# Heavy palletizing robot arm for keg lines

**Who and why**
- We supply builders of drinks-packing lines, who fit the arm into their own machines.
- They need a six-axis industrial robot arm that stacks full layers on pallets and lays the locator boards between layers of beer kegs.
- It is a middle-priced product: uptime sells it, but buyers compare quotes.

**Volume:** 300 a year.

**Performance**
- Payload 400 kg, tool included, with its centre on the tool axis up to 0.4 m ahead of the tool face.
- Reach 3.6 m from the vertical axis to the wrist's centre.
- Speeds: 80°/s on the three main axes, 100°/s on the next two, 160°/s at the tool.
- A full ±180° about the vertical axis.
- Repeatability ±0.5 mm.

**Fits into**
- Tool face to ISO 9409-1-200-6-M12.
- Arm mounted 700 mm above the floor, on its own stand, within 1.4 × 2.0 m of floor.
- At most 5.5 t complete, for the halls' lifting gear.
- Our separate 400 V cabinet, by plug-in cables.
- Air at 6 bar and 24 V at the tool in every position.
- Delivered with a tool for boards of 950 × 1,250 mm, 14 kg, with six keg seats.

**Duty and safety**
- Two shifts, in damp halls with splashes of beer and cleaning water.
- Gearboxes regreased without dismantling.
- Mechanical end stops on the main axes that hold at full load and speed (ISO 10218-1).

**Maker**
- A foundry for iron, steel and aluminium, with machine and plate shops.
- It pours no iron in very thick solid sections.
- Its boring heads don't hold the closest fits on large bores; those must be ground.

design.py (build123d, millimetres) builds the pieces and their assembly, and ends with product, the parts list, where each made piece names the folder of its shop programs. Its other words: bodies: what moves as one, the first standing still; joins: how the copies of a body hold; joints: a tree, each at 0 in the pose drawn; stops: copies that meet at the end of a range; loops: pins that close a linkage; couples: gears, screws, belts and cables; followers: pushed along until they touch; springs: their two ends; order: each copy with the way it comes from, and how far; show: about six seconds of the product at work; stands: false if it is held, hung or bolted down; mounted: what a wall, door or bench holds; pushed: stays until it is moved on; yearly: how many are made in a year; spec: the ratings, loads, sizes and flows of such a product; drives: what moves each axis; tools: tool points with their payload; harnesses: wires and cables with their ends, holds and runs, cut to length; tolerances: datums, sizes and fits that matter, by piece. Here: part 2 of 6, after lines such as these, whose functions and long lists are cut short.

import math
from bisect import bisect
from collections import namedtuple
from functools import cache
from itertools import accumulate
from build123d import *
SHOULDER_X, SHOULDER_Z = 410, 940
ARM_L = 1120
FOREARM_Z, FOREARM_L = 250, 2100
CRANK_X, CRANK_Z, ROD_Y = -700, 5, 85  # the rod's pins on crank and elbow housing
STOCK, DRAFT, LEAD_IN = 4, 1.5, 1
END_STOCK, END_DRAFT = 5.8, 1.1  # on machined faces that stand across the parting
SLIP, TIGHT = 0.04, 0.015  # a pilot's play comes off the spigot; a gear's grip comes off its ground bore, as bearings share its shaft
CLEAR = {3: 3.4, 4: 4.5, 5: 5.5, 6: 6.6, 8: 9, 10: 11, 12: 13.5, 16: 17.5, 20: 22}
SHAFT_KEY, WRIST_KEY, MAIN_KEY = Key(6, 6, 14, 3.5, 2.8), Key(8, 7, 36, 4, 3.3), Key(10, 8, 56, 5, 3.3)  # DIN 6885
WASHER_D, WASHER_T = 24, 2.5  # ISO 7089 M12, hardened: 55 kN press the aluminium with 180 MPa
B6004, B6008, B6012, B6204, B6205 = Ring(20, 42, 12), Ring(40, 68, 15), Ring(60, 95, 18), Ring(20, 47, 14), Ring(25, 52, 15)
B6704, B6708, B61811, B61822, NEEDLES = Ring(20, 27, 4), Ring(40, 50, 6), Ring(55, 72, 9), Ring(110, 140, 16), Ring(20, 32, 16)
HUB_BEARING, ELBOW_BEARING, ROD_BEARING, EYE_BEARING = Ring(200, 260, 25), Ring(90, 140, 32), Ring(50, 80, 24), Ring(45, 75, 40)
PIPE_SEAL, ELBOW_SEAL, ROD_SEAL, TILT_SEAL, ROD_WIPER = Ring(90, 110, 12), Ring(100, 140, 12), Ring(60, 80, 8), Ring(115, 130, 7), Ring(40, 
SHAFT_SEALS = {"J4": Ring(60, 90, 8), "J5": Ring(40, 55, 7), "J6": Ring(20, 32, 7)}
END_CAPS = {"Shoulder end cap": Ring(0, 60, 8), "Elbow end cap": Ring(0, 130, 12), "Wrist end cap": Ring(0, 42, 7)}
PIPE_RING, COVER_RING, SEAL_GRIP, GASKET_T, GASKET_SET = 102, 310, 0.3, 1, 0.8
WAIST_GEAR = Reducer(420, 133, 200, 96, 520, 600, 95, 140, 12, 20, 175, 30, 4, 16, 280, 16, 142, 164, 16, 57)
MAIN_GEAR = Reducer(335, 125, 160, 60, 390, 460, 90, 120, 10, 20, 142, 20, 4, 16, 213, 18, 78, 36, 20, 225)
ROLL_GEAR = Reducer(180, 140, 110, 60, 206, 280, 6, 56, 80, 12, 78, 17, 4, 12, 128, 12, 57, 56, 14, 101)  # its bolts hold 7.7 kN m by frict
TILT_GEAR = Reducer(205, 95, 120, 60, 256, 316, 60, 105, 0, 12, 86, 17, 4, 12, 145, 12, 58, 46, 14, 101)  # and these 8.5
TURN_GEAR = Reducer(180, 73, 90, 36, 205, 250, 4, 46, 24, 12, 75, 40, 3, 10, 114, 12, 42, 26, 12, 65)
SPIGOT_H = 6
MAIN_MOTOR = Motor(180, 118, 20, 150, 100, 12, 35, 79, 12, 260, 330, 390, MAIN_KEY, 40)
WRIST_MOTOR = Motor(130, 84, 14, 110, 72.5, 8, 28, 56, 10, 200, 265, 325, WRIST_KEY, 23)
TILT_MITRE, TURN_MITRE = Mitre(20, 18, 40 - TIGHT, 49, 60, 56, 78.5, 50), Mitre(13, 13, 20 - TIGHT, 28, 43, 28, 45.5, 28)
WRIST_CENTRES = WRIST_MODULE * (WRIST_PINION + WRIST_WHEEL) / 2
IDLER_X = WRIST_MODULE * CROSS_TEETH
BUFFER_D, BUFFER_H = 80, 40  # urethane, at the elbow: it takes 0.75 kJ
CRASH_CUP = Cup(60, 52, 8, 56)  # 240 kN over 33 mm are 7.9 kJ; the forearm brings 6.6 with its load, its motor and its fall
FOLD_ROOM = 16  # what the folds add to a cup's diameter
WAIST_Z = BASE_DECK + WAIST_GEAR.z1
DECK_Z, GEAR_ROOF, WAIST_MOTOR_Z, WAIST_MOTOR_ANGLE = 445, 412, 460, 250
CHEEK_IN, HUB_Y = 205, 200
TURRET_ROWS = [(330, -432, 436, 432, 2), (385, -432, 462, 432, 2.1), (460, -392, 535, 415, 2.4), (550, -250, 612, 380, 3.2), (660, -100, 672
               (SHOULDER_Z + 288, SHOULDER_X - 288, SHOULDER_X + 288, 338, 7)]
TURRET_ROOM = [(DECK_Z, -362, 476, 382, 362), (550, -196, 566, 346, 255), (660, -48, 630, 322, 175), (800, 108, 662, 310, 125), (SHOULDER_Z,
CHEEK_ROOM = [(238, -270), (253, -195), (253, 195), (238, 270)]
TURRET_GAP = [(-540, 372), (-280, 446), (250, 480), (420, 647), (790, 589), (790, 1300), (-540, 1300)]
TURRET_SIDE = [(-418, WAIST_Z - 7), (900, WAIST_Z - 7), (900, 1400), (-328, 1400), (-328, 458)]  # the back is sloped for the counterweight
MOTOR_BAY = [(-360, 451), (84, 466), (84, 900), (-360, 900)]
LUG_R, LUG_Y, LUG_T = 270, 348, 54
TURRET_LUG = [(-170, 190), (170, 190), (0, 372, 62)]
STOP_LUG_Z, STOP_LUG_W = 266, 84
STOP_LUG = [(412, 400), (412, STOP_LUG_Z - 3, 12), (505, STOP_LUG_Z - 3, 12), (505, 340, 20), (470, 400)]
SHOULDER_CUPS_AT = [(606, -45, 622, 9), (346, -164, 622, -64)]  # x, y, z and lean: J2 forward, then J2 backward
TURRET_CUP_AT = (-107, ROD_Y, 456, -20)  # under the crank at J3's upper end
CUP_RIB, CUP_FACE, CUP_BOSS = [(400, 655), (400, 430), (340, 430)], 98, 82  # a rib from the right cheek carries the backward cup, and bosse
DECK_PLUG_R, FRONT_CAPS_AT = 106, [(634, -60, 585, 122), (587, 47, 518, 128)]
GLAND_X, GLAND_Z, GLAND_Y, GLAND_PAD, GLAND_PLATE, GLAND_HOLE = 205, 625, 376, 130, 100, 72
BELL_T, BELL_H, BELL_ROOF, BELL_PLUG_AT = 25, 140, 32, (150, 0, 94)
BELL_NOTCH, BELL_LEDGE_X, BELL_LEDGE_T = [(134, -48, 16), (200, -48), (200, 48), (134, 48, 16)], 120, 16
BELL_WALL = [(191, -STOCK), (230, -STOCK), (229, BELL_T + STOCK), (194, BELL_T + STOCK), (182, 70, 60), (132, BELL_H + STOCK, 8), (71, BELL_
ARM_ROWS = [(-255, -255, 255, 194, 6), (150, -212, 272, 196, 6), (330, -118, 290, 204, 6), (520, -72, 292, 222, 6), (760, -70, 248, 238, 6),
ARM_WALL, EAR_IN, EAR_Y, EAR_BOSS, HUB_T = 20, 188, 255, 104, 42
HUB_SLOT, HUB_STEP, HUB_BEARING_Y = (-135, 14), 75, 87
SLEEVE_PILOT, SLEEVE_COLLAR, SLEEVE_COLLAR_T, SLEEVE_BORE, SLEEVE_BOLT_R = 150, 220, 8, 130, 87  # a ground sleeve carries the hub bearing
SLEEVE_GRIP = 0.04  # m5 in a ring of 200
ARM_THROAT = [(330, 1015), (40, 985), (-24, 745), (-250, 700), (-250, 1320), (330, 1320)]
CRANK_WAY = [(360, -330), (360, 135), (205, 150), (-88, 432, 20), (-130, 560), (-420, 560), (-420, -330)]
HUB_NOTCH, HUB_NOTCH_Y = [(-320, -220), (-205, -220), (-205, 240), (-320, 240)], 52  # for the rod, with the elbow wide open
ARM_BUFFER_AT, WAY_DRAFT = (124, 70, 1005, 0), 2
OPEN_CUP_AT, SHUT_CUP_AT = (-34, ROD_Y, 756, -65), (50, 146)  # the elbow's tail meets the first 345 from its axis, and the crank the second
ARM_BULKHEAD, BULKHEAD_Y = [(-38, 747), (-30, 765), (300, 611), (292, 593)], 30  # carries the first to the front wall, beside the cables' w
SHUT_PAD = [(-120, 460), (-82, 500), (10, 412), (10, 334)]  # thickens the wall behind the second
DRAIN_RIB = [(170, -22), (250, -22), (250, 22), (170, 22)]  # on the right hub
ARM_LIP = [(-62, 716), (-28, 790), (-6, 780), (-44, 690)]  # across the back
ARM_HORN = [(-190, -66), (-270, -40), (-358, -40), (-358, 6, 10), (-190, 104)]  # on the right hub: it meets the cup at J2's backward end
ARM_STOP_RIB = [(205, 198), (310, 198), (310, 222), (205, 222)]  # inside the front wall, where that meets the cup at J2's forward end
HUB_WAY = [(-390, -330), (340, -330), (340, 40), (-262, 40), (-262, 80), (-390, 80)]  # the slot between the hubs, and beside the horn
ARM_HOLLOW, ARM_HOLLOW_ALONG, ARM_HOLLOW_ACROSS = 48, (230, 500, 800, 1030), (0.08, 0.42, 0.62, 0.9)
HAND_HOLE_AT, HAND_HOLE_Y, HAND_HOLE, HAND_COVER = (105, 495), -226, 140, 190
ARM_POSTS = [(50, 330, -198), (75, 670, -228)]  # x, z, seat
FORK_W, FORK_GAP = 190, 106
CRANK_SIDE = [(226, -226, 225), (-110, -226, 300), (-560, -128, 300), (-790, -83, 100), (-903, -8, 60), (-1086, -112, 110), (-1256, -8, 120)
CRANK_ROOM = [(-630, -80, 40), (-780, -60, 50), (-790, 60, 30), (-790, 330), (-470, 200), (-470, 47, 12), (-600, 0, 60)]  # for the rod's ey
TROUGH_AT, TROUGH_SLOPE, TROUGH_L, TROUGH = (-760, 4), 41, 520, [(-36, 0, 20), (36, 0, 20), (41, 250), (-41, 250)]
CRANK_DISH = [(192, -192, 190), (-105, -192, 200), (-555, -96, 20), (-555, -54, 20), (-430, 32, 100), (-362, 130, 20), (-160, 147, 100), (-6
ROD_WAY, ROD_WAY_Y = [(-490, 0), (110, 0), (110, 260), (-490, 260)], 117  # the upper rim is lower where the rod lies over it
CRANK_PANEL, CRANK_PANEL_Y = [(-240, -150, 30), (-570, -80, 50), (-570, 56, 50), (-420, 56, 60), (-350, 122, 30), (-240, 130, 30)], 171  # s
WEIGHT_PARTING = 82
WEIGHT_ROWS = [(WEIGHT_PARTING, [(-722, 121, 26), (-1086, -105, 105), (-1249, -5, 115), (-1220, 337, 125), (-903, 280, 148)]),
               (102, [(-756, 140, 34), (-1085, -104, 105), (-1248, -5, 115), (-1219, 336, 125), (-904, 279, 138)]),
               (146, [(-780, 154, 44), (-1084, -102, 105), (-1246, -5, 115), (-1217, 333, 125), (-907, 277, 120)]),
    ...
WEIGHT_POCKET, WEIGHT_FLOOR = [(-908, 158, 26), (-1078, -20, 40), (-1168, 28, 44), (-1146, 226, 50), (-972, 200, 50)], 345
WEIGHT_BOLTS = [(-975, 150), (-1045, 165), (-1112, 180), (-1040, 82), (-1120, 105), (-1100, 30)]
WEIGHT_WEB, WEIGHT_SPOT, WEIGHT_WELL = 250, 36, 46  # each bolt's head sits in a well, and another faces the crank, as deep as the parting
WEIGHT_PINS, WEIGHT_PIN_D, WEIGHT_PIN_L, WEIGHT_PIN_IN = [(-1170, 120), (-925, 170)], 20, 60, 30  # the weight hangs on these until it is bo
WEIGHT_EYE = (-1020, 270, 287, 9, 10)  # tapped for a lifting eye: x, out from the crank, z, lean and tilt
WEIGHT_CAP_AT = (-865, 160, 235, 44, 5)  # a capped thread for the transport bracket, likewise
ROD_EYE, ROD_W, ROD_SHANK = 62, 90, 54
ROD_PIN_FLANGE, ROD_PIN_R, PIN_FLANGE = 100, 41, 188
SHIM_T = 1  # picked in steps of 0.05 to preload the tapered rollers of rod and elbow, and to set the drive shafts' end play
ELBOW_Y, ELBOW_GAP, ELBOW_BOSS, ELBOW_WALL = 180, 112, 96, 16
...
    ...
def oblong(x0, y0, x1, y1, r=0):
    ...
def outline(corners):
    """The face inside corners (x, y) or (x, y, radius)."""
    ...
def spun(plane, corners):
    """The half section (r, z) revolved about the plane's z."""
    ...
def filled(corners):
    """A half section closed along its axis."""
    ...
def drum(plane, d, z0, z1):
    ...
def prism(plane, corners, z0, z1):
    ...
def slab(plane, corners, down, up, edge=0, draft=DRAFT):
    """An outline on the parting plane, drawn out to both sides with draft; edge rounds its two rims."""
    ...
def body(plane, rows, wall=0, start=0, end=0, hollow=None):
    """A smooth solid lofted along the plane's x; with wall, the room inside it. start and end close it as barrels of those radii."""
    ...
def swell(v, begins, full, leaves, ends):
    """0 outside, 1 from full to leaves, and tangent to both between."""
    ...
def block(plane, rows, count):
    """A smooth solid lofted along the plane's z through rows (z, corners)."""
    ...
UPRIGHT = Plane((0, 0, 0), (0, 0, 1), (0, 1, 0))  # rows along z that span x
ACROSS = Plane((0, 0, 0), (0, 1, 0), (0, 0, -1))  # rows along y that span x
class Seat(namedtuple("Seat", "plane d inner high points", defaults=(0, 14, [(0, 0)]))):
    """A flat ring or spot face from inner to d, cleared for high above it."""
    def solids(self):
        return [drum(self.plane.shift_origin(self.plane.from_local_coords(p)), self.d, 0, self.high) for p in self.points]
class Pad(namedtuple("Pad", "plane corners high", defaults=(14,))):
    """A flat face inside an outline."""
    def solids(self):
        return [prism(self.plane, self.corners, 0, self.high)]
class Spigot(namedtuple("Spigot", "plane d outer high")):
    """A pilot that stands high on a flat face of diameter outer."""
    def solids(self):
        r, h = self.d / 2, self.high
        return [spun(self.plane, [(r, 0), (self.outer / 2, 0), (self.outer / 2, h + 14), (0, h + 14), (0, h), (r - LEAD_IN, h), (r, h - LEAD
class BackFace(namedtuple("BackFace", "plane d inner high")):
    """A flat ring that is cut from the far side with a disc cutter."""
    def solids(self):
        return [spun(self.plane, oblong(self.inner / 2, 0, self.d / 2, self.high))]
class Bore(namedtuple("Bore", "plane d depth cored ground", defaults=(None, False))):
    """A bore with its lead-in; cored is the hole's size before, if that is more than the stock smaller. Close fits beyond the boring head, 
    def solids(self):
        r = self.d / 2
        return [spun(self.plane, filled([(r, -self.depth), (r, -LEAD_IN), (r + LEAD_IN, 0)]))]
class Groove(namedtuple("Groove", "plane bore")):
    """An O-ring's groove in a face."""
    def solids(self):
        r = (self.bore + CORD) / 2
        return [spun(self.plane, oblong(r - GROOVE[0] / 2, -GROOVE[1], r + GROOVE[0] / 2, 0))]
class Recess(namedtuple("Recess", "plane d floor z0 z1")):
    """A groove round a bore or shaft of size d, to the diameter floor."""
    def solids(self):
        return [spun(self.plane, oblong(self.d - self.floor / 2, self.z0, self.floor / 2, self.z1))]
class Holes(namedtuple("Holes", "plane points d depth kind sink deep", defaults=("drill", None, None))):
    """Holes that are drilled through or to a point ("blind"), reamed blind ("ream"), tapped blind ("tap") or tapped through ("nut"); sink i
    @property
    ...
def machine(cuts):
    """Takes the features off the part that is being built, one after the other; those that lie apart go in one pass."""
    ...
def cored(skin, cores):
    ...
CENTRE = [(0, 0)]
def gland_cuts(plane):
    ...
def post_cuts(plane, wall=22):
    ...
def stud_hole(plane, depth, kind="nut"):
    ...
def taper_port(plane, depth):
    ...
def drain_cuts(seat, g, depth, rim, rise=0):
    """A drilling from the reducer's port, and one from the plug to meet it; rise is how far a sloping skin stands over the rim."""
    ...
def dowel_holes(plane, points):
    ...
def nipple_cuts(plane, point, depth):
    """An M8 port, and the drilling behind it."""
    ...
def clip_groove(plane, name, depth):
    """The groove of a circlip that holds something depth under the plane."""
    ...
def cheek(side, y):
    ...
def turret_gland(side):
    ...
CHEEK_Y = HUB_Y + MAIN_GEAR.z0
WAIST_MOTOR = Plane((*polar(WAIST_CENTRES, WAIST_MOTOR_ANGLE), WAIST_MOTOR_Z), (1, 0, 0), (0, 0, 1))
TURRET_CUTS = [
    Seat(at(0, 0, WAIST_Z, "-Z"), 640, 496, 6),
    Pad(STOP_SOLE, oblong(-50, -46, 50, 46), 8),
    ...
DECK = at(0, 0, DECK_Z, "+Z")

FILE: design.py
SHOULDER_CUPS, TURRET_CUP, FRONT_CAPS = [leaning(*p) for p in SHOULDER_CUPS_AT], leaning(*TURRET_CUP_AT), [leaning(*p) for p in FRONT_CAPS_AT]
DECK_PLUG = WAIST_MOTOR.shift_origin(WAIST_MOTOR.origin + (DECK_PLUG_R, 0))  # on the motor's machined seat
TURRET_JIG = [Holes(WAIST_MOTOR, circle_of(MAIN_MOTOR.bolt_r, 4), MAIN_MOTOR.m, 26, "tap"), Holes(DECK, BRACKET_SCREWS, 10, 16, "tap"), stud_hole(DECK_PLUG, WAIST_MOTOR_Z - GEAR_ROOF + 2),
              *(stud_hole(seat, 16, "tap") for seat in (*SHOULDER_CUPS, TURRET_CUP, *FRONT_CAPS))]  # the caps keep the transport bracket's threads clean


@cache
def turret_skin():
    with BuildPart() as p:
        add(body(UPRIGHT, TURRET_ROWS, end=288), clean=False)
        add(slab(Plane.XZ, TURRET_SIDE, 460, 460), mode=Mode.INTERSECT, clean=False)
        add(slab(Plane.XZ, STOP_LUG, STOP_LUG_W / 2, STOP_LUG_W / 2), clean=False)
        for s in (1, -1):
            add(slab(Plane.XZ.offset(-s * (LUG_Y - LUG_T)), [(SHOULDER_X + x, SHOULDER_Z + z, *r) for x, z, *r in TURRET_LUG], *(LUG_T + STOCK, 0)[::s], 6, 3), clean=False)
            add(spun(turret_gland(s), filled([(GLAND_PAD / 2 + 14, -40), (GLAND_PAD / 2, STOCK)])), clean=False)
            add(spun(cheek(s, CHEEK_Y), filled([(MAIN_GEAR.flange / 2 + 3, STOCK), (MAIN_GEAR.flange / 2 + 7, 120)])), mode=Mode.SUBTRACT, clean=False)
    return p.part


@cache
def turret_cores():
    with BuildPart() as top:
        loft([Plane.XY.offset(z) * outline(oblong(x0, -half, x1, half, r)) for z, x0, x1, half, r in TURRET_ROOM], ruled=True, clean=False)
        add(spun(cheek(1, 0), filled(CHEEK_ROOM)), clean=False)
        add([spun(cheek(s, CHEEK_Y), filled([(238, -34), (272, -16), (272, 80)])) for s in (1, -1)], mode=Mode.SUBTRACT, clean=False)
        add(slab(Plane.XZ, TURRET_GAP, CHEEK_IN, CHEEK_IN), clean=False)
        add(slab(Plane.XZ, MOTOR_BAY, 0, 285), clean=False)
        add([spun(cheek(s, CHEEK_Y), filled([(192, -60), (190, STOCK), (188, 50)])) for s in (1, -1)], clean=False)
        add([spun(turret_gland(s), filled([(GLAND_HOLE / 2 + 2, -80), (GLAND_HOLE / 2 - 1, 30)])) for s in (1, -1)], clean=False)
        add(spun(WAIST_MOTOR, filled([(124, -20), (119, STOCK)])) - drum(Plane.XY, 130, 0, 600), mode=Mode.SUBTRACT, clean=False)
        face = [SHOULDER_CUPS[1].from_local_coords((0, s * CUP_FACE / 2)) for s in (1, -1)]
        add(prism(Plane.XZ, [(p.X, p.Z) for p in face] + CUP_RIB, 126, 400) & turret_skin(), mode=Mode.SUBTRACT, clean=False)
        for seat in (SHOULDER_CUPS[0], TURRET_CUP):
            add(spun(seat, filled([(CUP_BOSS / 2 + 2, -42), (CUP_BOSS / 2, 0)])) & turret_skin(), mode=Mode.SUBTRACT, clean=False)
        add(drum(TURRET_CUP, CRASH_CUP.d + FOLD_ROOM, 0, CRASH_CUP.length), clean=False)
    with BuildPart() as under:
        add(spun(Plane.XY, [(0, 250), (404, 250), (404, 386), (386, 406), (320, 415), (312, 407), (308, WAIST_Z - STOCK), (254, WAIST_Z - STOCK), (254, 366), (268, 380), (268, GEAR_ROOF - 4), (264, GEAR_ROOF),
                            (84, GEAR_ROOF), (80, GEAR_ROOF - STOCK), (51, GEAR_ROOF - STOCK), (51, DECK_Z), (0, DECK_Z)]))
        add(slab(Plane.XZ, oblong(-336, 280, 600, 600), 460, 460), mode=Mode.INTERSECT)
        add(drum(WAIST_MOTOR, MAIN_MOTOR.pilot - 2 * STOCK, -60, STOCK))
    return [top.part, under.part]


def make_turret():
    with BuildPart() as p:
        add(cored(turret_skin(), turret_cores()), clean=False)
        machine(TURRET_CUTS + TURRET_JIG)
    return p.part


BELL_PLUG = at(*BELL_PLUG_AT, "+Z")
# The sun gear is rigid on the motor's shaft, so both pilots are ground in one holding: their plays leave it within 0.02 of the reducer's axis
BELL_CUTS = [
    Seat(at(0, 0, 0, "-Z"), MAIN_GEAR.flange + 6, 370, 6),
    Bore(at(0, 0, 0, "-Z"), MAIN_GEAR.body, MAIN_GEAR.tail + 1, 340, True),
    Holes(at(0, 0, 0, "-Z"), rim_bolts(MAIN_GEAR), CLEAR[16], BELL_T + 6),
    Seat(at(0, 0, BELL_H, "+Z"), 280, 130, 6),
    Seat(at(0, 0, BELL_T, "+Z"), 28, 0, 6, rim_bolts(MAIN_GEAR)),
    Bore(at(0, 0, BELL_H, "+Z"), MAIN_MOTOR.pilot, BELL_ROOF + 2, 138, True),
    Seat(BELL_PLUG, 40, 0, 6, [(6, 0)]),
    stud_hole(BELL_PLUG, BELL_LEDGE_T + 6),
    Holes(at(0, 0, BELL_H, "+Z"), circle_of(MAIN_MOTOR.bolt_r, 4), MAIN_MOTOR.m, 18, "tap")]


def bell_ledge():
    """The wall under the grease inlet's notch."""
    under = BELL_PLUG.origin.Z - BELL_LEDGE_T
    return slab(Plane.XY.offset(under), oblong(BELL_LEDGE_X, -120, 200, 120), 0, 40, draft=-3) & spun(Plane.XY, filled([(166, under - 2), (136, BELL_H - BELL_ROOF + STOCK)]))


@cache
def bell_skin():
    with BuildPart() as p:
        add([spun(Plane.XY, BELL_WALL), bell_ledge()])
        add(slab(Plane.XY.offset(BELL_PLUG.origin.Z + STOCK), BELL_NOTCH, 0, 60, draft=-3), mode=Mode.SUBTRACT)
    return p.part


def make_motor_bell():
    with BuildPart() as p:
        add(bell_skin())
        machine(BELL_CUTS)
    return p.part


def ear(side, y=EAR_Y):
    return at(0, side * y, ARM_L, "+Y" if side > 0 else "-Y")


ARM_HUB, SLEEVE_SEAT, SLEEVE_BOLTS = at(0, -HUB_Y, 0, "-Y"), at(0, HUB_BEARING_Y - SLEEVE_COLLAR_T, 0, "+Y"), circle_of(SLEEVE_BOLT_R, 12)
HAND_SEAT = at(HAND_HOLE_AT[0], HAND_HOLE_Y, HAND_HOLE_AT[1], "-Y")
HAND_SCREWS, ELBOW_PIN_SCREWS = circle_of(HAND_COVER / 2 - 11, 6), circle_of(76, 6)
ARM_BUFFER, ARM_CUPS = leaning(*ARM_BUFFER_AT), [leaning(*OPEN_CUP_AT), drafted(CRANK_WAY[3], CRANK_WAY[2], SHUT_CUP_AT[0], HUB_STEP, SHUT_CUP_AT[1], WAY_DRAFT)]
ARM_DRAIN = ARM_HUB, MAIN_GEAR, 21, 249
ARM_JIG = [*(stud_hole(seat, 16, "tap") for seat in (ARM_BUFFER, *ARM_CUPS)), *drain_cuts(*ARM_DRAIN)]
ARM_CUTS = [
    Seat(ARM_HUB, 370, 140, 6),
    Bore(ARM_HUB, MAIN_GEAR.spigot, SPIGOT_H + 2, ground=True),
    Holes(ARM_HUB, hub_bolts(MAIN_GEAR), 20, HUB_T + 2, "nut"),
    Seat(HAND_SEAT, HAND_COVER + 14, HAND_HOLE - 10, 10),
    Holes(HAND_SEAT, HAND_SCREWS, 6, 11, "tap"),
    *(cut for x, z, y in ARM_POSTS for cut in post_cuts(at(x, y, z, "-Y"))),
    Seat(SLEEVE_SEAT, SLEEVE_COLLAR + 16, SLEEVE_PILOT - 20, 6),
    Bore(SLEEVE_SEAT, pilot(SLEEVE_PILOT), SPIGOT_H + 2, 136),
    Holes(SLEEVE_SEAT, SLEEVE_BOLTS, 10, 20, "tap"),
    *(cut for s in (1, -1) for cut in (Seat(ear(s), 2 * EAR_BOSS + 10, 80, 6), Bore(ear(s), ELBOW_SEAL.bore, EAR_Y - EAR_IN + 2, ground=True), Holes(ear(s), ELBOW_PIN_SCREWS, 12, 22, "tap")))]


def arm_hollow(z, across):
    return ARM_HOLLOW * swell(z, *ARM_HOLLOW_ALONG) * swell(across, *ARM_HOLLOW_ACROSS)


@cache
def arm_skin():
    with BuildPart() as p:
        add(body(UPRIGHT, ARM_ROWS, start=255, end=122, hollow=arm_hollow), clean=False)
        add(slab(Plane.XZ.offset(-HUB_STEP), CRANK_WAY, 200, 0, draft=-WAY_DRAFT), mode=Mode.SUBTRACT, clean=False)
        add(slab(Plane.XZ.offset(-HUB_NOTCH_Y), HUB_NOTCH, 40, 0, draft=-WAY_DRAFT), mode=Mode.SUBTRACT, clean=False)
        add(slab(Plane.XZ, ARM_HORN, 0, HUB_Y - 6), clean=False)
        add(slab(Plane.XZ.offset(HUB_Y / 2), DRAIN_RIB, 0, HUB_Y / 2 - 3), clean=False)
        add(spun(ARM_HUB, filled([(196, -34), (174, STOCK)])), clean=False)
        add(spun(SLEEVE_SEAT, filled([(SLEEVE_COLLAR / 2 + 5, -12), (SLEEVE_COLLAR / 2 + 2, STOCK)])), clean=False)
        add(spun(HAND_SEAT, filled([(HAND_COVER / 2 + 14, -24), (HAND_COVER / 2, STOCK)])), clean=False)
        add([spun(ear(s), filled([(EAR_BOSS + 3, EAR_IN - EAR_Y - 30), (EAR_BOSS, STOCK)])) for s in (1, -1)], clean=False)
    return p.part


@cache
def arm_cores():
    with BuildPart() as p:
        add(body(UPRIGHT, ARM_ROWS, ARM_WALL, start=255, end=122, hollow=arm_hollow), clean=False)
        add(prism(Plane.XZ, [(x + 8, z + 24, *r) for x, z, *r in CRANK_WAY], -300, 26 - HUB_STEP), mode=Mode.SUBTRACT, clean=False)
        add(prism(Plane.XZ, [(x + ARM_WALL, z) for x, z in HUB_NOTCH], -300, ARM_WALL - HUB_NOTCH_Y), mode=Mode.SUBTRACT, clean=False)
        add(spun(ARM_HUB, filled([(176, -HUB_T), (216, 0)])), mode=Mode.SUBTRACT, clean=False)
        add([spun(ear(s, EAR_IN), filled([(150, -6), (190, 80)])) for s in (1, -1)], mode=Mode.SUBTRACT, clean=False)
        add(slab(Plane.XZ, ARM_THROAT, EAR_IN, EAR_IN), clean=False)
        add(slab(Plane.XZ, HUB_WAY, HUB_SLOT[1], -HUB_SLOT[0]), clean=False)
        add(spun(ARM_HUB, filled([(78, -80), (76, STOCK), (74, 40)])), clean=False)
        add(spun(at(0, 0, 0, "+Y"), filled([(72, 0), (67, 130)])), clean=False)
        add(spun(HAND_SEAT, filled([(HAND_HOLE / 2 + 2, -60), (HAND_HOLE / 2 - 2, 40)])), clean=False)
        add([spun(ear(s), filled([(47, -80), (44, 30)])) for s in (1, -1)], clean=False)
        add([prism(Plane.XZ, rib, -EAR_Y, EAR_Y) for rib in (ARM_LIP, ARM_STOP_RIB)], mode=Mode.SUBTRACT, clean=False)
        add(prism(Plane.XZ, ARM_BULKHEAD, -EAR_Y, -BULKHEAD_Y), mode=Mode.SUBTRACT, clean=False)
        add(prism(Plane.XZ, SHUT_PAD, -EAR_Y, ARM_WALL - HUB_STEP), mode=Mode.SUBTRACT, clean=False)
        add(spun(ARM_BUFFER, filled([(BUFFER_D / 2 - 8, -30), (BUFFER_D / 2 + 1, 0)])) & arm_skin(), mode=Mode.SUBTRACT, clean=False)
        add(spun(ARM_CUPS[0], filled([(CRASH_CUP.bore / 2, -34), (CRASH_CUP.d / 2 + FOLD_ROOM, 2)])), mode=Mode.SUBTRACT, clean=False)
        add(drum(ARM_CUPS[0], CRASH_CUP.d + FOLD_ROOM, 0, 30), clean=False)
    return [p.part]


def make_lower_arm():
    with BuildPart() as p:
        add(cored(arm_skin(), arm_cores()), clean=False)
        machine(ARM_CUTS + ARM_JIG)
    return p.part


def fork(side):
    """An outer face of the fork that takes the rod's eye."""
    return at(CRANK_X, ROD_Y + side * FORK_W / 2, CRANK_Z, "+Y" if side > 0 else "-Y")


def fork_cuts(flange_side):
    thick = (FORK_W - FORK_GAP) / 2
    return [*(Bore(fork(s), ROD_SEAL.bore, thick + 2, 0) for s in (1, -1)), Holes(fork(flange_side), circle_of(ROD_PIN_R, 4), 8, 16, "tap")]


def weight_seat(side):
    return at(0, ROD_Y + side * FORK_W / 2, 0, "+Y" if side > 0 else "-Y")


def seen(side, corners):
    """Corners (x, z) as they lie on a plane that faces that side."""
    return [(x, -side * z, *r) for x, z, *r in corners]


CRANK_HUB, CRANK_RING = at(0, HUB_Y, 0, "+Y"), at(0, HUB_BEARING_Y, 0, "-Y")
CRANK_PARTING = Plane.XZ.offset(HUB_T - HUB_Y)
TROUGH_FLOOR = Plane((TROUGH_AT[0], ROD_Y, TROUGH_AT[1]), (0, -1, 0), (-math.cos(math.radians(TROUGH_SLOPE)), 0, math.sin(math.radians(TROUGH_SLOPE))))
CRANK_CUTS = [
    Seat(CRANK_HUB, 380, 140, 6),
    Bore(CRANK_HUB, MAIN_GEAR.spigot, SPIGOT_H + 2, ground=True),
    Holes(CRANK_HUB, hub_bolts(MAIN_GEAR), 20, 38, "tap"),
    Seat(CRANK_RING, 340, 226, 6),
    Bore(CRANK_RING, HUB_BEARING.slip_seat, HUB_BEARING.w + 1, 236, True),  # the two reducers locate arm and crank endwise, so the outer ring slides to its own depth
    *(Pad(weight_seat(s), seen(s, oblong(-1270, -160, -500, 350)), 6) for s in (1, -1)),
    *(Holes(weight_seat(s), seen(s, WEIGHT_BOLTS), 20, 38, "tap") for s in (1, -1)),
    *(Holes(weight_seat(s), seen(s, WEIGHT_PINS), WEIGHT_PIN_D, WEIGHT_PIN_IN, "ream") for s in (1, -1)),
    *fork_cuts(1)]
CRANK_DRAIN = CRANK_HUB, MAIN_GEAR, 39, 226
CRANK_JIG = drain_cuts(*CRANK_DRAIN)


@cache
def crank_skin():
    near, far = ROD_Y + FORK_W / 2 + STOCK, ROD_Y - FORK_W / 2 - STOCK
    with BuildPart() as p:
        add(slab(CRANK_PARTING, CRANK_SIDE, near - HUB_Y + HUB_T, HUB_Y - HUB_T - far, 16))
        add(prism(Plane.XY, [(300, near - 7), (-500, near - 7), (-600, near + 3), (300, near + 3)], -400, 400), mode=Mode.SUBTRACT)
        add(spun(CRANK_RING, filled([(490, -6, 60), (620, 110)])), mode=Mode.SUBTRACT)
        add(slab(Plane.XZ.offset(-146), CRANK_DISH, 0, 170, draft=-3), mode=Mode.SUBTRACT)
        add(slab(Plane.XZ.offset(-ROD_WAY_Y), ROD_WAY, 0, 60, draft=-3), mode=Mode.SUBTRACT)
        add(slab(Plane.XZ.offset(-CRANK_PANEL_Y), CRANK_PANEL, 16, 0, draft=-30), mode=Mode.SUBTRACT)
        add(spun(CRANK_RING, filled([(168, -64), (160, STOCK)])))
        add(spun(CRANK_HUB, filled([(200, -28), (176, STOCK)])))
        add(spun(CRANK_HUB, filled([(121, -122), (118, -HUB_T, 10), (75, -HUB_T), (77, 10)])), mode=Mode.SUBTRACT)
    return p.part


@cache
def crank_cores():
    return [prism(Plane.XZ.offset(-ROD_Y), CRANK_ROOM, -FORK_GAP / 2, FORK_GAP / 2) + prism(TROUGH_FLOOR, TROUGH, 0, TROUGH_L)]


def make_crank():
    with BuildPart() as p:
        add(cored(crank_skin(), crank_cores()), clean=False)
        machine(CRANK_CUTS + CRANK_JIG)
    return p.part


def weight_cuts(side):
    inner, outer = at(0, 0, 0, ("-Y", "+Y")[side < 0]), at(0, side * WEIGHT_WEB, 0, ("+Y", "-Y")[side < 0])
    return [Seat(outer, WEIGHT_SPOT, 0, 6, seen(side, WEIGHT_BOLTS)),
            Holes(outer, seen(side, WEIGHT_BOLTS), CLEAR[20], WEIGHT_WEB - WEIGHT_PARTING),
            Pad(inner, seen(-side, oblong(-1262, -120, -720, 340)), 6),
            Holes(inner, seen(-side, WEIGHT_PINS), WEIGHT_PIN_D + 0.5, WEIGHT_PIN_L - WEIGHT_PIN_IN + 2, "blind")]


def on_weight(side, x, y, z, lean, tilt):
    """A work plane on its skin, which leans forward and tilts outward."""
    return Plane(leaning(x, side * y, z, lean).location * Rot(0, side * tilt, 0))


def weight_jig(side):
    return [Holes(on_weight(side, *WEIGHT_EYE), CENTRE, 20, 32, "tap"), stud_hole(on_weight(side, *WEIGHT_CAP_AT), 20, "tap")]


@cache
def weight_skin(side):
    if side > 0:
        return weight_skin(-1).mirror(Plane.XZ)
    with BuildPart() as p:
        add(block(Plane.XZ, WEIGHT_ROWS, 22))
        add(slab(Plane.XZ.offset(WEIGHT_PARTING), WEIGHT_ROWS[0][1], WEIGHT_PARTING + STOCK, 0))
        add(slab(Plane.XZ.offset(WEIGHT_FLOOR), WEIGHT_POCKET, 0, 60, draft=-14), mode=Mode.SUBTRACT)
        add([spun(at(x, -WEIGHT_WEB, z, "-Y"), filled([(WEIGHT_WELL / 2, 3, 4), (WEIGHT_WELL / 2 + 5, WEIGHT_FLOOR - WEIGHT_WEB + 1)])) for x, z in WEIGHT_BOLTS], mode=Mode.SUBTRACT)
        add([spun(at(x, 0, z, "+Y"), filled([(WEIGHT_WELL / 2, -WEIGHT_PARTING, 5), (WEIGHT_WELL / 2 + 2, 2 * STOCK)])) for x, z in WEIGHT_BOLTS], mode=Mode.SUBTRACT)
    return p.part


def make_counterweight(side):
    with BuildPart() as p:
        add(weight_skin(side))
        machine(weight_cuts(side) + weight_jig(side))
    return p.part


def rod_face(side, z):
    return at(0, side * ROD_W / 2, z, "+Y" if side > 0 else "-Y")


ROD_POCKET = ROD_BEARING.w + ROD_SEAL.w + 2
ROD_CUTS = [cut for s in (1, -1) for z in (0, ARM_L) for cut in (Seat(rod_face(s, z), 2 * ROD_EYE + 6, 60, 6), Bore(rod_face(s, z), ROD_BEARING.seat, ROD_POCKET, 68))]


@cache
def rod_skin():
    w, half = ROD_SHANK / 2, ROD_W / 2 + STOCK
    with BuildPart() as p:
        flank = [(w + 16, 30), (w, 150, 300), (w, ARM_L - 150, 300), (w + 16, ARM_L - 30)]
        add(slab(Plane.XZ, flank + [(-x, *rest) for x, *rest in flank[::-1]], w, w, 10))
        for z in (0, ARM_L):
            add(spun(at(0, 0, z, "+Y"), filled([(ROD_EYE - 2, -half), (ROD_EYE, 0), (ROD_EYE - 2, half)])))
            add(spun(at(0, 0, z, "+Y"), filled([(36, -half), (34, 0), (36, half)])), mode=Mode.SUBTRACT)
    return p.part


def make_link_rod():
    with BuildPart() as p:
        add(rod_skin())
        machine(ROD_CUTS)
    return p.part


def along(x, way="+X"):
    """A plane across the forearm's axis."""
    return at(x, 0, FOREARM_Z, way)


def elbow_face(side):
    return at(0, side * ELBOW_Y, 0, "+Y" if side > 0 else "-Y")


def far_side(x, z, y):
    return at(x, y, z, "-Y")


ELBOW_POCKET = ELBOW_BEARING.w + ELBOW_SEAL.w + 2
ROOT_BOLTS, JOINT_BOLTS, COVER_BOLTS = circle_of(ROOT_BOLT_R, 16), circle_of(JOINT_BOLT_R, 12), [polar(COVER_BOLT_R, a + 60 + b) for a in WRIST_MOTOR_ANGLES.values() for b in (-22, 0, 22)]
JUNCTION, JUNCTION_SCREWS = at(*JUNCTION_AT, "+Z"), [(-40, -24), (-40, 24), (20, -24), (20, 24)]
ELBOW_PORT, ELBOW_NIPPLES = at(*ELBOW_PORT_AT, "+Y"), [at(ELBOW_NIPPLE_AT[0], s * ELBOW_NIPPLE_AT[1], 0, "+X") for s in (1, -1)]
GEAR_FACE = Seat(along(GEAR_FACE_X, "-X"), 2 * COVER_BOLT_R + 16, 280, 8)
ELBOW_CUTS = [
    Seat(along(NOSE_X), 440, 250, 16),
    Bore(along(NOSE_X), pilot(ROOT_PILOT), SPIGOT_H + 2, 250),
    Holes(along(NOSE_X), ROOT_BOLTS, 12, 25, "tap"),
    Holes(along(NOSE_X), [(ROOT_BOLT_R, 0)], 10, 12, "ream"),
    GEAR_FACE,
    Bore(along(GEAR_FACE_X, "-X"), pilot(GEAR_ROOM + 8), SPIGOT_H + 2, GEAR_ROOM),
    Holes(along(GEAR_FACE_X, "-X"), COVER_BOLTS, 10, 20, "tap"),
    Seat(along(GEAR_WALL_X, "-X"), 130, 76, 6),
    Bore(along(GEAR_WALL_X, "-X"), B6012.slip_seat, B6012.w, 84),
    Bore(along(GEAR_WALL_X + B6012.w, "-X"), SHAFT_SEALS["J4"].d, 12, 84),
    *(cut for s in (1, -1) for cut in (Seat(elbow_face(s), 2 * ELBOW_BOSS + 10, 110, 6), Bore(elbow_face(s), ELBOW_BEARING.seat, ELBOW_POCKET, 120, True),
                                       Bore(elbow_face(s).offset(-ELBOW_POCKET), END_CAPS["Elbow end cap"].d, 26, 120), Seat(fork(s), 116, 0, 6))),
    *(cut for seat in ELBOW_NIPPLES for cut in (Seat(seat, 24, 0, 18), *nipple_cuts(seat, (0, 0), 46))),
    Seat(ELBOW_PORT, 50, 0, 6),
    stud_hole(ELBOW_PORT, 44),
    Pad(JUNCTION, oblong(-70, -42, 70, 42), 6),
    Holes(JUNCTION, JUNCTION_SCREWS, 6, 10, "tap"),
    *fork_cuts(-1),
    *gland_cuts(far_side(*ELBOW_GLAND)),
    *post_cuts(far_side(*ELBOW_POST))]


@cache
def elbow_skin():
    with BuildPart() as p:
        add(body(Plane.XZ, ELBOW_ROWS), clean=False)
        add(slab(Plane.XZ, oblong(GEAR_FACE_X + 1, -300, NOSE_X + END_STOCK, 600), 220, 220, draft=END_DRAFT), mode=Mode.INTERSECT, clean=False)
        add(drum(GEAR_FACE.plane, GEAR_FACE.d - 2, -10, 10) & slab(Plane.XZ, oblong(GEAR_FACE_X - END_STOCK, 0, 0, 600), 220, 220, draft=END_DRAFT), clean=False)
        add(slab(Plane.XZ, ELBOW_TAIL, ROD_Y + FORK_W / 2 - 2, FORK_W / 2 - ROD_Y - 2, 6), clean=False)
        add(slab(Plane.XZ.offset(-TAIL_FLUTE_Y), TAIL_FLUTE, 10, 0, draft=-30), mode=Mode.SUBTRACT, clean=False)
        add(slab(Plane.XZ, oblong(JUNCTION_AT[0] - 58, 380, JUNCTION_AT[0] + 58, JUNCTION_AT[2] + STOCK), 36, 36), clean=False)
        add([spun(fork(s), filled([(58, -8), (52, STOCK)])) for s in (1, -1)], clean=False)
        add([spun(elbow_face(s), filled([(ELBOW_BOSS + 8, -ELBOW_Y + 60), (ELBOW_BOSS, STOCK)])) for s in (1, -1)], clean=False)
        add(spun(ELBOW_PORT, filled([(34, -30), (22, STOCK)])), clean=False)
        add(spun(far_side(*ELBOW_GLAND), filled([(GLAND_PAD / 2 + 10, -80), (GLAND_PAD / 2, STOCK)])), clean=False)
    return p.part

@cache
def elbow_cores():
    with BuildPart() as p:
        add(body(Plane.XZ, ELBOW_ROWS, ELBOW_WALL), clean=False)
        add(prism(Plane.XZ, oblong(GEAR_WALL_X + 28, 92, NOSE_X - 36, 600), -300, 300), mode=Mode.INTERSECT, clean=False)
        add(slab(Plane.XZ, ELBOW_MOUTH, ELBOW_GAP, ELBOW_GAP), clean=False)
        tunnel = [(GEAR_ROOM / 2, GEAR_FACE_X - 80), (GEAR_ROOM / 2, GEAR_WALL_X + 4, 14), (66, GEAR_WALL_X + 4), (60, GEAR_WALL_X - STOCK), (42, GEAR_WALL_X - STOCK), (42, 0), (125, 100), (125, NOSE_X + 80)]
        add(spun(along(0), filled(tunnel)) & slab(Plane.XZ, oblong(GEAR_FACE_X - 60, 0, NOSE_X + 70, 600), 220, 220), clean=False)
        add([spun(elbow_face(s), filled([(62, -80), (59, 30)])) for s in (1, -1)], clean=False)
        add(spun(far_side(*ELBOW_GLAND), filled([(GLAND_HOLE / 2 + 2, -60), (GLAND_HOLE / 2 - 1, 30)])), clean=False)
    return [p.part, prism(Plane.XZ.offset(-ROD_Y), TAIL_SLOT, -FORK_GAP / 2, FORK_GAP / 2) + prism(Plane.XZ.offset(-ROD_Y), TAIL_ROOM, -FORK_GAP / 2 - 16, FORK_GAP / 2 + 16)]


def make_elbow_housing():
    with BuildPart() as p:
        add(cored(elbow_skin(), elbow_cores()), clean=False)
        machine(ELBOW_CUTS)
    return p.part


def tube_ends(x0, x1, r=200):
    """Gives a tube's ends their draft."""
    return slab(Plane.XY.offset(FOREARM_Z), oblong(x0, -r - 20, x1, r + 20), r, r, draft=END_DRAFT)


def stud_seat(x, r, angle=90):
    y, z = polar(1, angle)
    return Plane((x, r * y, FOREARM_Z + r * z), (1, 0, 0), (0, y, z))


def stud_boss(*seat):
    return spun(stud_seat(*seat), filled([(74, -30), (20, 0)])) & drum(along(0), 2 * seat[1] + 8, seat[0] - 60, seat[0] + 60)


def wall_cuts(x):
    return [Seat(along(x), 130, 76, 8), Bore(along(x), B6012.seat, WALL_POCKET, 84), clip_groove(along(x), "Forearm circlip", WALL_POCKET - B6012.w)]


ROOT_CUTS = [
    Spigot(along(NOSE_X, "-X"), ROOT_PILOT - SLIP, 372, SPIGOT_H),
    BackFace(along(NOSE_X + FOREARM_FLANGE), 372, 2 * ROOT_BOLT_R - WASHER_D - 1, 16),
    Holes(along(NOSE_X, "-X"), ROOT_BOLTS, CLEAR[12], FOREARM_FLANGE + 1),
    Holes(along(NOSE_X, "-X"), [(ROOT_BOLT_R, 0)], 10, 14, "ream"),
    Seat(along(JOINT_X), 320, 196, 12),
    Bore(along(JOINT_X), pilot(JOINT_PILOT), SPIGOT_H + 2),
    Holes(along(JOINT_X), JOINT_BOLTS, 12, 30, "tap"),
    Holes(along(JOINT_X), [(JOINT_BOLT_R, 0)], 10, 12, "ream"),
    *wall_cuts(MID_WALL_X)]
ROOT_JIG = [stud_hole(stud_seat(*seat), 22) for seat in (REGULATOR_SEAT, *RAIL_SEATS)]


@cache
def root_skin():
    with BuildPart() as p:
        add(spun(along(0), ROOT_SKIN))
        add(tube_ends(NOSE_X - SPIGOT_H - END_STOCK, JOINT_X + END_STOCK), mode=Mode.INTERSECT)
        add([stud_boss(*seat) for seat in (REGULATOR_SEAT, *RAIL_SEATS)])
    return p.part


def root_cores():
    return [spun(along(0), filled(ROOT_ROOM)) & tube_ends(NOSE_X - 80, JOINT_X + 70)]


def make_forearm_root():
    with BuildPart() as p:
        add(cored(root_skin(), root_cores()))
        machine(ROOT_CUTS + ROOT_JIG)
    return p.part


TUBE_CUTS = [
    Spigot(along(JOINT_X, "-X"), JOINT_PILOT - SLIP, 320, SPIGOT_H),
    BackFace(along(JOINT_X + FOREARM_FLANGE), 320, 2 * JOINT_BOLT_R - WASHER_D - 1, 16),
    Holes(along(JOINT_X, "-X"), JOINT_BOLTS, CLEAR[12], FOREARM_FLANGE + 1),
    Holes(along(JOINT_X, "-X"), [(JOINT_BOLT_R, 0)], 10, 14, "ream"),
    Seat(along(BAND_X), 290, 186, 12),
    Bore(along(BAND_X), ROLL_GEAR.body + SLIP, ROLL_GEAR.tail + 2),  # close, as it centres the reducer on the shaft's sun gear
    BackFace(along(BAND_X - FOREARM_FLANGE, "-X"), 290, 2 * ROLL_GEAR.rim_r - WASHER_D - 1, 16),
    Holes(along(BAND_X), rim_bolts(ROLL_GEAR), CLEAR[12], FOREARM_FLANGE + 1),
    *wall_cuts(FRONT_WALL_X),
    Bore(along(FRONT_WALL_X - WALL_POCKET), SHAFT_SEALS["J4"].d, 12, 84)]
TUBE_JIG = [*(stud_hole(stud_seat(*seat), 22) for seat in HOLDER_SEATS), taper_port(stud_seat(*TUBE_PORT), 20)]


@cache
def tube_skin():
    with BuildPart() as p:
        add(spun(along(0), TUBE_SKIN))
        add(tube_ends(JOINT_X - SPIGOT_H - END_STOCK, BAND_X + END_STOCK), mode=Mode.INTERSECT)
        add([stud_boss(*seat) for seat in (*HOLDER_SEATS, TUBE_PORT)])
    return p.part


def tube_cores():
    return [spun(along(0), filled(TUBE_ROOM)) & tube_ends(JOINT_X - 80, BAND_X + 70)]


def make_forearm_tube():
    with BuildPart() as p:
        add(cored(tube_skin(), tube_cores()))
        machine(TUBE_CUTS + TUBE_JIG)
    return p.part


def cartridge_cuts(x):
    seat = at(x, -CARTRIDGE_Y, 0, "-Y")
    return [Bore(seat, CARTRIDGE_NOSE, 44), Holes(seat, circle_of(CARTRIDGE_R, 6), 6, 14, "tap")]


WRIST_BACK, TILT_SEAT = at(WRIST_X, 0, 0, "-X"), at(0, TILT_Y, 0, "+Y")
QUILL_SEAT, NOSE_CAP = at(-TILT_MITRE.seat - B6008.w - 8, 0, 0, "-X"), at(NOSE_CAP_X, 0, 0, "+X")  # press, driver and puller reach the first two mitre gears through the nose
NECK_PORT, TILT_PORT = at(*NECK_PORT_AT, 0, "-Y"), leaning(*TILT_PORT_AT)
WRIST_CUTS = [
    Seat(WRIST_BACK, 252, 96, 12),
    Bore(WRIST_BACK, pilot(ROLL_GEAR.spigot), 40),
    Holes(WRIST_BACK, hub_bolts(ROLL_GEAR), 12, 23, "tap"),
    dowel_holes(WRIST_BACK, hub_dowels(ROLL_GEAR)),
    Seat(QUILL_SEAT, B6008.d + 6, 50, 30),
    Bore(QUILL_SEAT, B6008.slip_seat, B6008.w + 8, 54),
    Seat(at(14 - TILT_MITRE.seat, 0, 0, "-X"), TILT_MITRE.hub + 6, 50, 15),
    clip_groove(QUILL_SEAT, "Wrist circlip", 8),
    Seat(TILT_SEAT, 216, 104, 12),
    Bore(TILT_SEAT, pilot(TILT_GEAR.spigot), 36),
    Holes(TILT_SEAT, hub_bolts(TILT_GEAR), 12, 18, "tap"),
    dowel_holes(TILT_SEAT, hub_dowels(TILT_GEAR)),
    Seat(at(0, -CARTRIDGE_Y, 0, "-Y"), 134, 60, 12),
    *cartridge_cuts(0),
    Seat(NECK_PORT, 26, 0, 12),
    stud_hole(NECK_PORT, 32),
    Seat(NOSE_CAP, 48, 0, 6),
    Bore(NOSE_CAP, END_CAPS["Wrist end cap"].d, 14, 0)]
WRIST_DRAIN = WRIST_BACK, ROLL_GEAR, 36, 105
WRIST_JIG = drain_cuts(*WRIST_DRAIN, rise=7)


@cache
def wrist_skin():
    with BuildPart() as p:
        add((body(Plane.XY, NECK_ROWS) + spun(at(0, 0, 0, "+X"), filled(NECK_FLANGE))) & slab(Plane.XY, oblong(WRIST_X - END_STOCK, -200, 0, 200), 140, 140), clean=False)
        add(spun(at(0, 0, 0, "+Y"), WRIST_NOSE) & slab(Plane.XY, oblong(-200, -CARTRIDGE_Y - END_STOCK, 200, TILT_Y + END_STOCK), 140, 140), clean=False)
    return p.part


@cache
def wrist_cores():
    return [(spun(at(0, 0, 0, "+Y"), filled(NOSE_ROOM)) + spun(at(0, 0, 0, "+X"), filled(NECK_ROOM))) & slab(Plane.XY, oblong(WRIST_X - 60, -140, 200, 140), 140, 140)]


def make_wrist_body():
    with BuildPart() as p:
        add(cored(wrist_skin(), wrist_cores()), clean=False)
        machine(WRIST_CUTS + WRIST_JIG)
    return p.part


TILT_RING, GEAR_CASE, BARREL = TILT_SEAT.offset(TILT_GEAR.z0), at(0, -CASE_Y, 0, "-Y"), at(BARREL_X, 0, 0, "+X")
CASE_SIDE = oblong(-CASE_R, -CASE_R, IDLER_X + CASE_R, CASE_R, CASE_R)
CASE_ROOM = oblong(-78, -78, IDLER_X + 78, 78, 78)
TILT_CUTS = [
    Seat(TILT_RING, 2 * TILT_RING_R + 6, 240, 12),
    Bore(TILT_RING, pilot(TILT_GEAR.body), 56),
    Holes(TILT_RING, rim_bolts(TILT_GEAR), 12, 24, "tap"),
    Pad(GEAR_CASE, oblong(-CASE_R - 4, -CASE_R - 4, IDLER_X + CASE_R + 4, CASE_R + 4), 12),
    Seat(at(0, -CASE_FLOOR, 0, "-Y"), 152, 116, 6),
    Bore(at(0, -CASE_FLOOR, 0, "-Y"), B61822.slip_seat, B61822.w, 122, True),
    Bore(at(0, B61822.w - CASE_FLOOR, 0, "-Y"), TILT_SEAL.d, 12),
    Seat(at(IDLER_X, -CARTRIDGE_Y, 0, "-Y"), CARTRIDGE_COLLAR + 2, 60, 38),
    *cartridge_cuts(IDLER_X),
    Holes(GEAR_CASE, CASE_SCREWS, 6, 14, "tap"),
    Pad(BARREL, oblong(-180, -130, 130, 130), 12),
    Bore(BARREL, pilot(TURN_GEAR.body), TURN_GEAR.tail + 4, 190),
    Holes(BARREL, rim_bolts(TURN_GEAR), 10, 18, "tap")]
TILT_JIG = [taper_port(TILT_PORT, 22)]


@cache
def tilt_skin():
    with BuildPart() as p:
        add(prism(Plane.XZ, CASE_SIDE, 80, 200) & slab(Plane.XY, oblong(-200, -CASE_Y - END_STOCK, 300, -CARTRIDGE_Y - 6), 180, 180))
        add(spun(at(IDLER_X, 0, 0, "+Y"), TILT_BRIDGE))
        add(spun(at(0, 0, 0, "+X"), TILT_BARREL))
        add(spun(TILT_PORT, filled([(30, -8), (17, 0)])))
        add(drum(TILT_RING, 2 * TILT_RING_R, -60, 20) & slab(Plane.XY, oblong(-200, TILT_RING_IN, 300, TILT_RING.origin.Y + END_STOCK), 180, 180))
        add(body(ACROSS, TILT_WEB), clean=False)
        add(slab(Plane.XY, oblong(-300, -300, BARREL_X + END_STOCK, 300), 180, 180), mode=Mode.INTERSECT, clean=False)
    return p.part


@cache
def tilt_cores():
    prints = slab(Plane.XY, oblong(-300, -CASE_Y - 50, BARREL_X + 60, 200), 180, 180)
    with BuildPart() as p:
        add(prism(Plane.XZ, CASE_ROOM, CASE_FLOOR + STOCK, 240))
        add(drum(GEAR_CASE, TILT_SEAL.d - 2 * STOCK, CARTRIDGE_Y - CASE_Y + 6, 0) & slab(Plane.XY, oblong(-200, -200, 200, -CARTRIDGE_Y - 6), 180, 180))
        add(spun(at(IDLER_X, 0, 0, "+Y"), filled([(34, -140), (34, -54), (41, -44), (41, 24, 14), (20, 44)])))
        add(spun(at(0, 0, 0, "+X"), filled([(36, 146), (95, 196, 10), (95, 320)])))
        add(prints, mode=Mode.INTERSECT)
    return [p.part, drum(TILT_RING, TILT_GEAR.body - 2 * STOCK, -52, 80) & prints]


def make_tilt_housing():
    with BuildPart() as p:
        add(cored(tilt_skin(), tilt_cores()), clean=False)
        machine(TILT_CUTS + TILT_JIG)
    return p.part


GEAR_COVER_MOTORS = {joint: along(GEAR_FACE_X - GEAR_COVER_T, "-X").shift_origin(along(GEAR_FACE_X - GEAR_COVER_T, "-X").from_local_coords(polar(WRIST_CENTRES, angle))) for joint, angle in WRIST_MOTOR_ANGLES.items()}
COVER_EARTH, COVER_PORT, COVER_BEARING = polar(135, 150), polar(130, 270), along(SHAFTS["J6"].rear + B6004.w)
GEAR_COVER_CUTS = [
    Spigot(along(GEAR_FACE_X), GEAR_ROOM + 8 - SLIP, 2 * COVER_R + 6, SPIGOT_H),
    Groove(along(GEAR_FACE_X), COVER_RING),
    Seat(COVER_BEARING, 50, 0, 3),
    Bore(COVER_BEARING, B6004.slip_seat, B6004.w + SHIM_T + STACK_FLOAT, 0),
    Seat(along(GEAR_FACE_X - GEAR_COVER_T, "-X"), 2 * COVER_R + 6, 0, 6),
    Holes(along(GEAR_FACE_X - GEAR_COVER_T, "-X"), COVER_BOLTS, CLEAR[10], GEAR_COVER_T),
    Holes(along(GEAR_FACE_X - GEAR_COVER_T, "-X"), [COVER_PORT], 12, GEAR_COVER_T, "nut"),
    Holes(along(GEAR_FACE_X - GEAR_COVER_T, "-X"), [COVER_EARTH], 6, 13, "tap"),
    *(cut for seat in GEAR_COVER_MOTORS.values() for cut in (Bore(seat, pilot(WRIST_MOTOR.pilot), 8, 86), Holes(seat, circle_of(WRIST_MOTOR.bolt_r, 4), WRIST_MOTOR.m, 14, "tap")))]


@cache
def gear_cover_skin():
    face = along(GEAR_FACE_X)
    with BuildPart() as p:
        add(spun(face, filled([(COVER_R - 7, -GEAR_COVER_T - STOCK), (COVER_R, -3), (COVER_R - 0.5, STOCK), (157, STOCK), (156, SPIGOT_H + STOCK), (146, SPIGOT_H + STOCK), (144, -2)])))
        add(slab(face.offset(-3), [(-70, 160), (70, 160), (0, 268, 32)], 19, 0, 3))
        add(spun(face.shift_origin(face.from_local_coords((0, 208))), filled([(14, -GEAR_COVER_T), (12, 0)])), mode=Mode.SUBTRACT)
        add([spun(seat, filled([(44, -40), (43, 3 - GEAR_COVER_T), (44, STOCK)])) for seat in GEAR_COVER_MOTORS.values()], mode=Mode.SUBTRACT)
    return p.part


def make_gear_cover():
    with BuildPart() as p:
        add(gear_cover_skin())
        machine(GEAR_COVER_CUTS)
    return p.part


# ======== Turned pieces

class Turned(namedtuple("Turned", "start outside inside cuts edge", defaults=((), (), 0.5))):
    """Steps (diameter, up to z) from start, outside and inside; edge is the chamfer on every outer corner."""
    @property
    def end(self):
        return self.outside[-1][1]

    def corners(self):
        walls = [[(d / 2, z) for (d, z1), z0 in zip(steps, [self.start, *(z for _, z in steps)]) for z in (z0, z1)] for steps in (self.outside, self.inside or [(0, self.end)])]
        points, out = [Vector(*p) for p in walls[0] + walls[1][::-1]], []
        for k, p in enumerate(points):
            a, b = points[k - 1] - p, points[(k + 1) % len(points)] - p
            c = min(self.edge, a.length / 2, b.length / 2) * (p.X > 0 and a.cross(b).Z < 0)
            out += [p + a.normalized() * c, p + b.normalized() * c] if c else [p]
        return [(p.X, p.Y) for p in out]


class Keyseat(namedtuple("Keyseat", "plane key")):
    """A closed seat for a parallel key, along the plane's x."""
    def solids(self):
        k = self.key
        return [prism(self.plane, oblong(-k.length / 2, -k.w / 2, k.length / 2, k.w / 2, k.w / 2), -k.seat, 1)]


def keyseat(d, z, key=SHAFT_KEY):
    return Keyseat(Plane((d / 2, 0, z), (0, 0, 1), (1, 0, 0)), key)


def keyway(d, z0, z1, key=SHAFT_KEY):
    return prism(Plane.XY, oblong(0, -key.w / 2, d / 2 + key.hub, key.w / 2), z0, z1)


def top(z):
    return at(0, 0, z, "+Z")


def bottom(z):
    return at(0, 0, z, "-Z")


def turned(shape):
    with BuildPart() as p:
        with BuildSketch(Plane.XZ):
            Polygon(*shape.corners(), align=None)
        revolve(axis=Axis.Z)
        machine(shape.cuts)
    return p.part


PIPE_SCREWS = circle_of(62, 4)
CABLE_PIPE = Turned(-10, [(142, 0), (WAIST_GEAR.bore - SLIP, 8), (PIPE_SEAL.bore, 256)], [(80, 256)], [Holes(bottom(-10), PIPE_SCREWS, CLEAR[6], 10)], 1.5)
PIN_END = BALANCER_Y + EYE_BEARING.w / 2
ELBOW_SHOULDER = ELBOW_Y - ELBOW_POCKET + ELBOW_BEARING.w
ELBOW_PIN = Turned(ELBOW_SHOULDER - ELBOW_BEARING.w,
                   [(ELBOW_BEARING.slip_journal, ELBOW_SHOULDER), (ELBOW_SEAL.bore - SLIP, EAR_Y + SHIM_T), (PIN_FLANGE, EAR_Y + 22), (EYE_KEEPER, PIN_END - 44), (55, PIN_END - EYE_BEARING.w), (EYE_BEARING.journal, PIN_END - 0.5)], (),
                   [Holes(top(EAR_Y + 22), ELBOW_PIN_SCREWS, CLEAR[12], 22 - SHIM_T), Holes(top(PIN_END - 0.5), CENTRE, 12, 22, "tap")], 1)
LUG_PIN = Turned(LUG_Y - 44, [(EYE_BEARING.bore + 0.085, LUG_Y), (LUG_COLLAR, PIN_END - 44), (55, PIN_END - EYE_BEARING.w), (EYE_BEARING.journal, PIN_END - 0.5)], (), [Holes(top(PIN_END - 0.5), CENTRE, 12, 22, "tap")], 1)
HUB_SLEEVE = Turned(-SPIGOT_H, [(SLEEVE_PILOT - SLIP, 0), (SLEEVE_COLLAR, SLEEVE_COLLAR_T), (HUB_BEARING.bore + SLEEVE_GRIP, SLEEVE_COLLAR_T + HUB_BEARING.w)], [(SLEEVE_BORE, SLEEVE_COLLAR_T + HUB_BEARING.w)],
                    [Holes(top(SLEEVE_COLLAR_T + HUB_BEARING.w), SLEEVE_BOLTS, CLEAR[10], SLEEVE_COLLAR_T + HUB_BEARING.w)], 1)
PIN_WASHER = Turned(0, [(55, 4), (EYE_KEEPER, 10)], [(CLEAR[12], 10)])
ROD_SHOULDER = ROD_W / 2 - ROD_POCKET + ROD_BEARING.w
ROD_PIN = Turned(-FORK_W / 2 + 12 + SHIM_T, [(ROD_BEARING.slip_journal, ROD_SHOULDER), (ROD_SEAL.bore - SLIP, FORK_W / 2), (ROD_PIN_FLANGE, FORK_W / 2 + 10)], (),
                 [Holes(top(FORK_W / 2 + 10), circle_of(ROD_PIN_R, 4), CLEAR[8], 10), Holes(bottom(-FORK_W / 2 + 12 + SHIM_T), CENTRE, 16, 30, "tap")], 1)
ROD_SLEEVE = Turned(-FORK_W / 2, [(ROD_SEAL.bore - SLIP, -ROD_SHOULDER)], [(0, -FORK_W / 2 + 12), (ROD_BEARING.bore + SLIP, -ROD_SHOULDER)], [Holes(bottom(-FORK_W / 2), CENTRE, CLEAR[16], 12)])


def spring_seats(rim, end):
    """The steps on a piston or lid: each passes into one spring and carries the next."""
    tops = [rim + s.step for s in SPRINGS.values()][1:] + [end]
    return [(s.d - 2 * s.wire - 3, z) for s, z in zip(SPRINGS.values(), tops)]


LID_NIPPLE, BUSH_NIPPLE, LID_VENT = (0, 50), (0, 40), (0, -50)  # one nipple greases bore and springs, the other the bush
TOP_LID = Turned(0, [(BARREL_D, LID_RIM), (BARREL_BORE - 0.5, LID_T)], (), nipple_cuts(bottom(0), LID_NIPPLE, LID_T), 2)
ROD_LID = Turned(0, [(BARREL_BORE - 0.1, ROD_LID_RIM), *spring_seats(ROD_LID_RIM, ROD_LID_T)], [(ROD_WIPER.d, ROD_LID_T)],
                 [*nipple_cuts(bottom(0), LID_VENT, ROD_LID_T), Holes(Plane((0, -23, 9), (1, 0, 0), (0, 3, -1)), CENTRE, 4, 17), Holes(bottom(0), [BUSH_NIPPLE], 8, 14, "tap")], 1)
ROD_BUSH = Turned(ROD_LID_T - BUSH_L, [(ROD_WIPER.d + 0.06, ROD_LID_T)], [(PLUNGER_D + 0.1, ROD_LID_T)])
GUIDE_RING_Z = (PISTON_RIM - GUIDE_RING.w) / 2
PISTON = Turned(0, [(BARREL_BORE - 2, PISTON_RIM), *spring_seats(PISTON_RIM, PISTON_T)], (),
                [Recess(top(GUIDE_RING_Z), BARREL_BORE - 2, GUIDE_RING.bore, 0, GUIDE_RING.w + 0.2), Holes(bottom(0), CENTRE, PLUNGER_M, PISTON_T, "nut"), Holes(bottom(0), [(50, 0)], 10, PISTON_T)], 1)
PLUNGER_L = ARM_L - LUG_R - EYE_L - PISTON_Z
PLUNGER = Turned(0, [(PLUNGER_M, PISTON_T - 4), (PLUNGER_M - 3, PISTON_T), (PLUNGER_D, PLUNGER_L), (PLUNGER_M - 3, PLUNGER_L + 4), (PLUNGER_M, PLUNGER_L + PLUNGER_IN)], edge=1)
CROSS_END = CASE_FLOOR + CROSS_HUB + CROSS_FACE
MITRE_KEY, TILT_KEY, CROSS_KEY = (TURN_MITRE.front + TURN_MITRE.seat) / 2, TILT_MITRE.back - 8, (CASE_FLOOR + CROSS_END) / 2
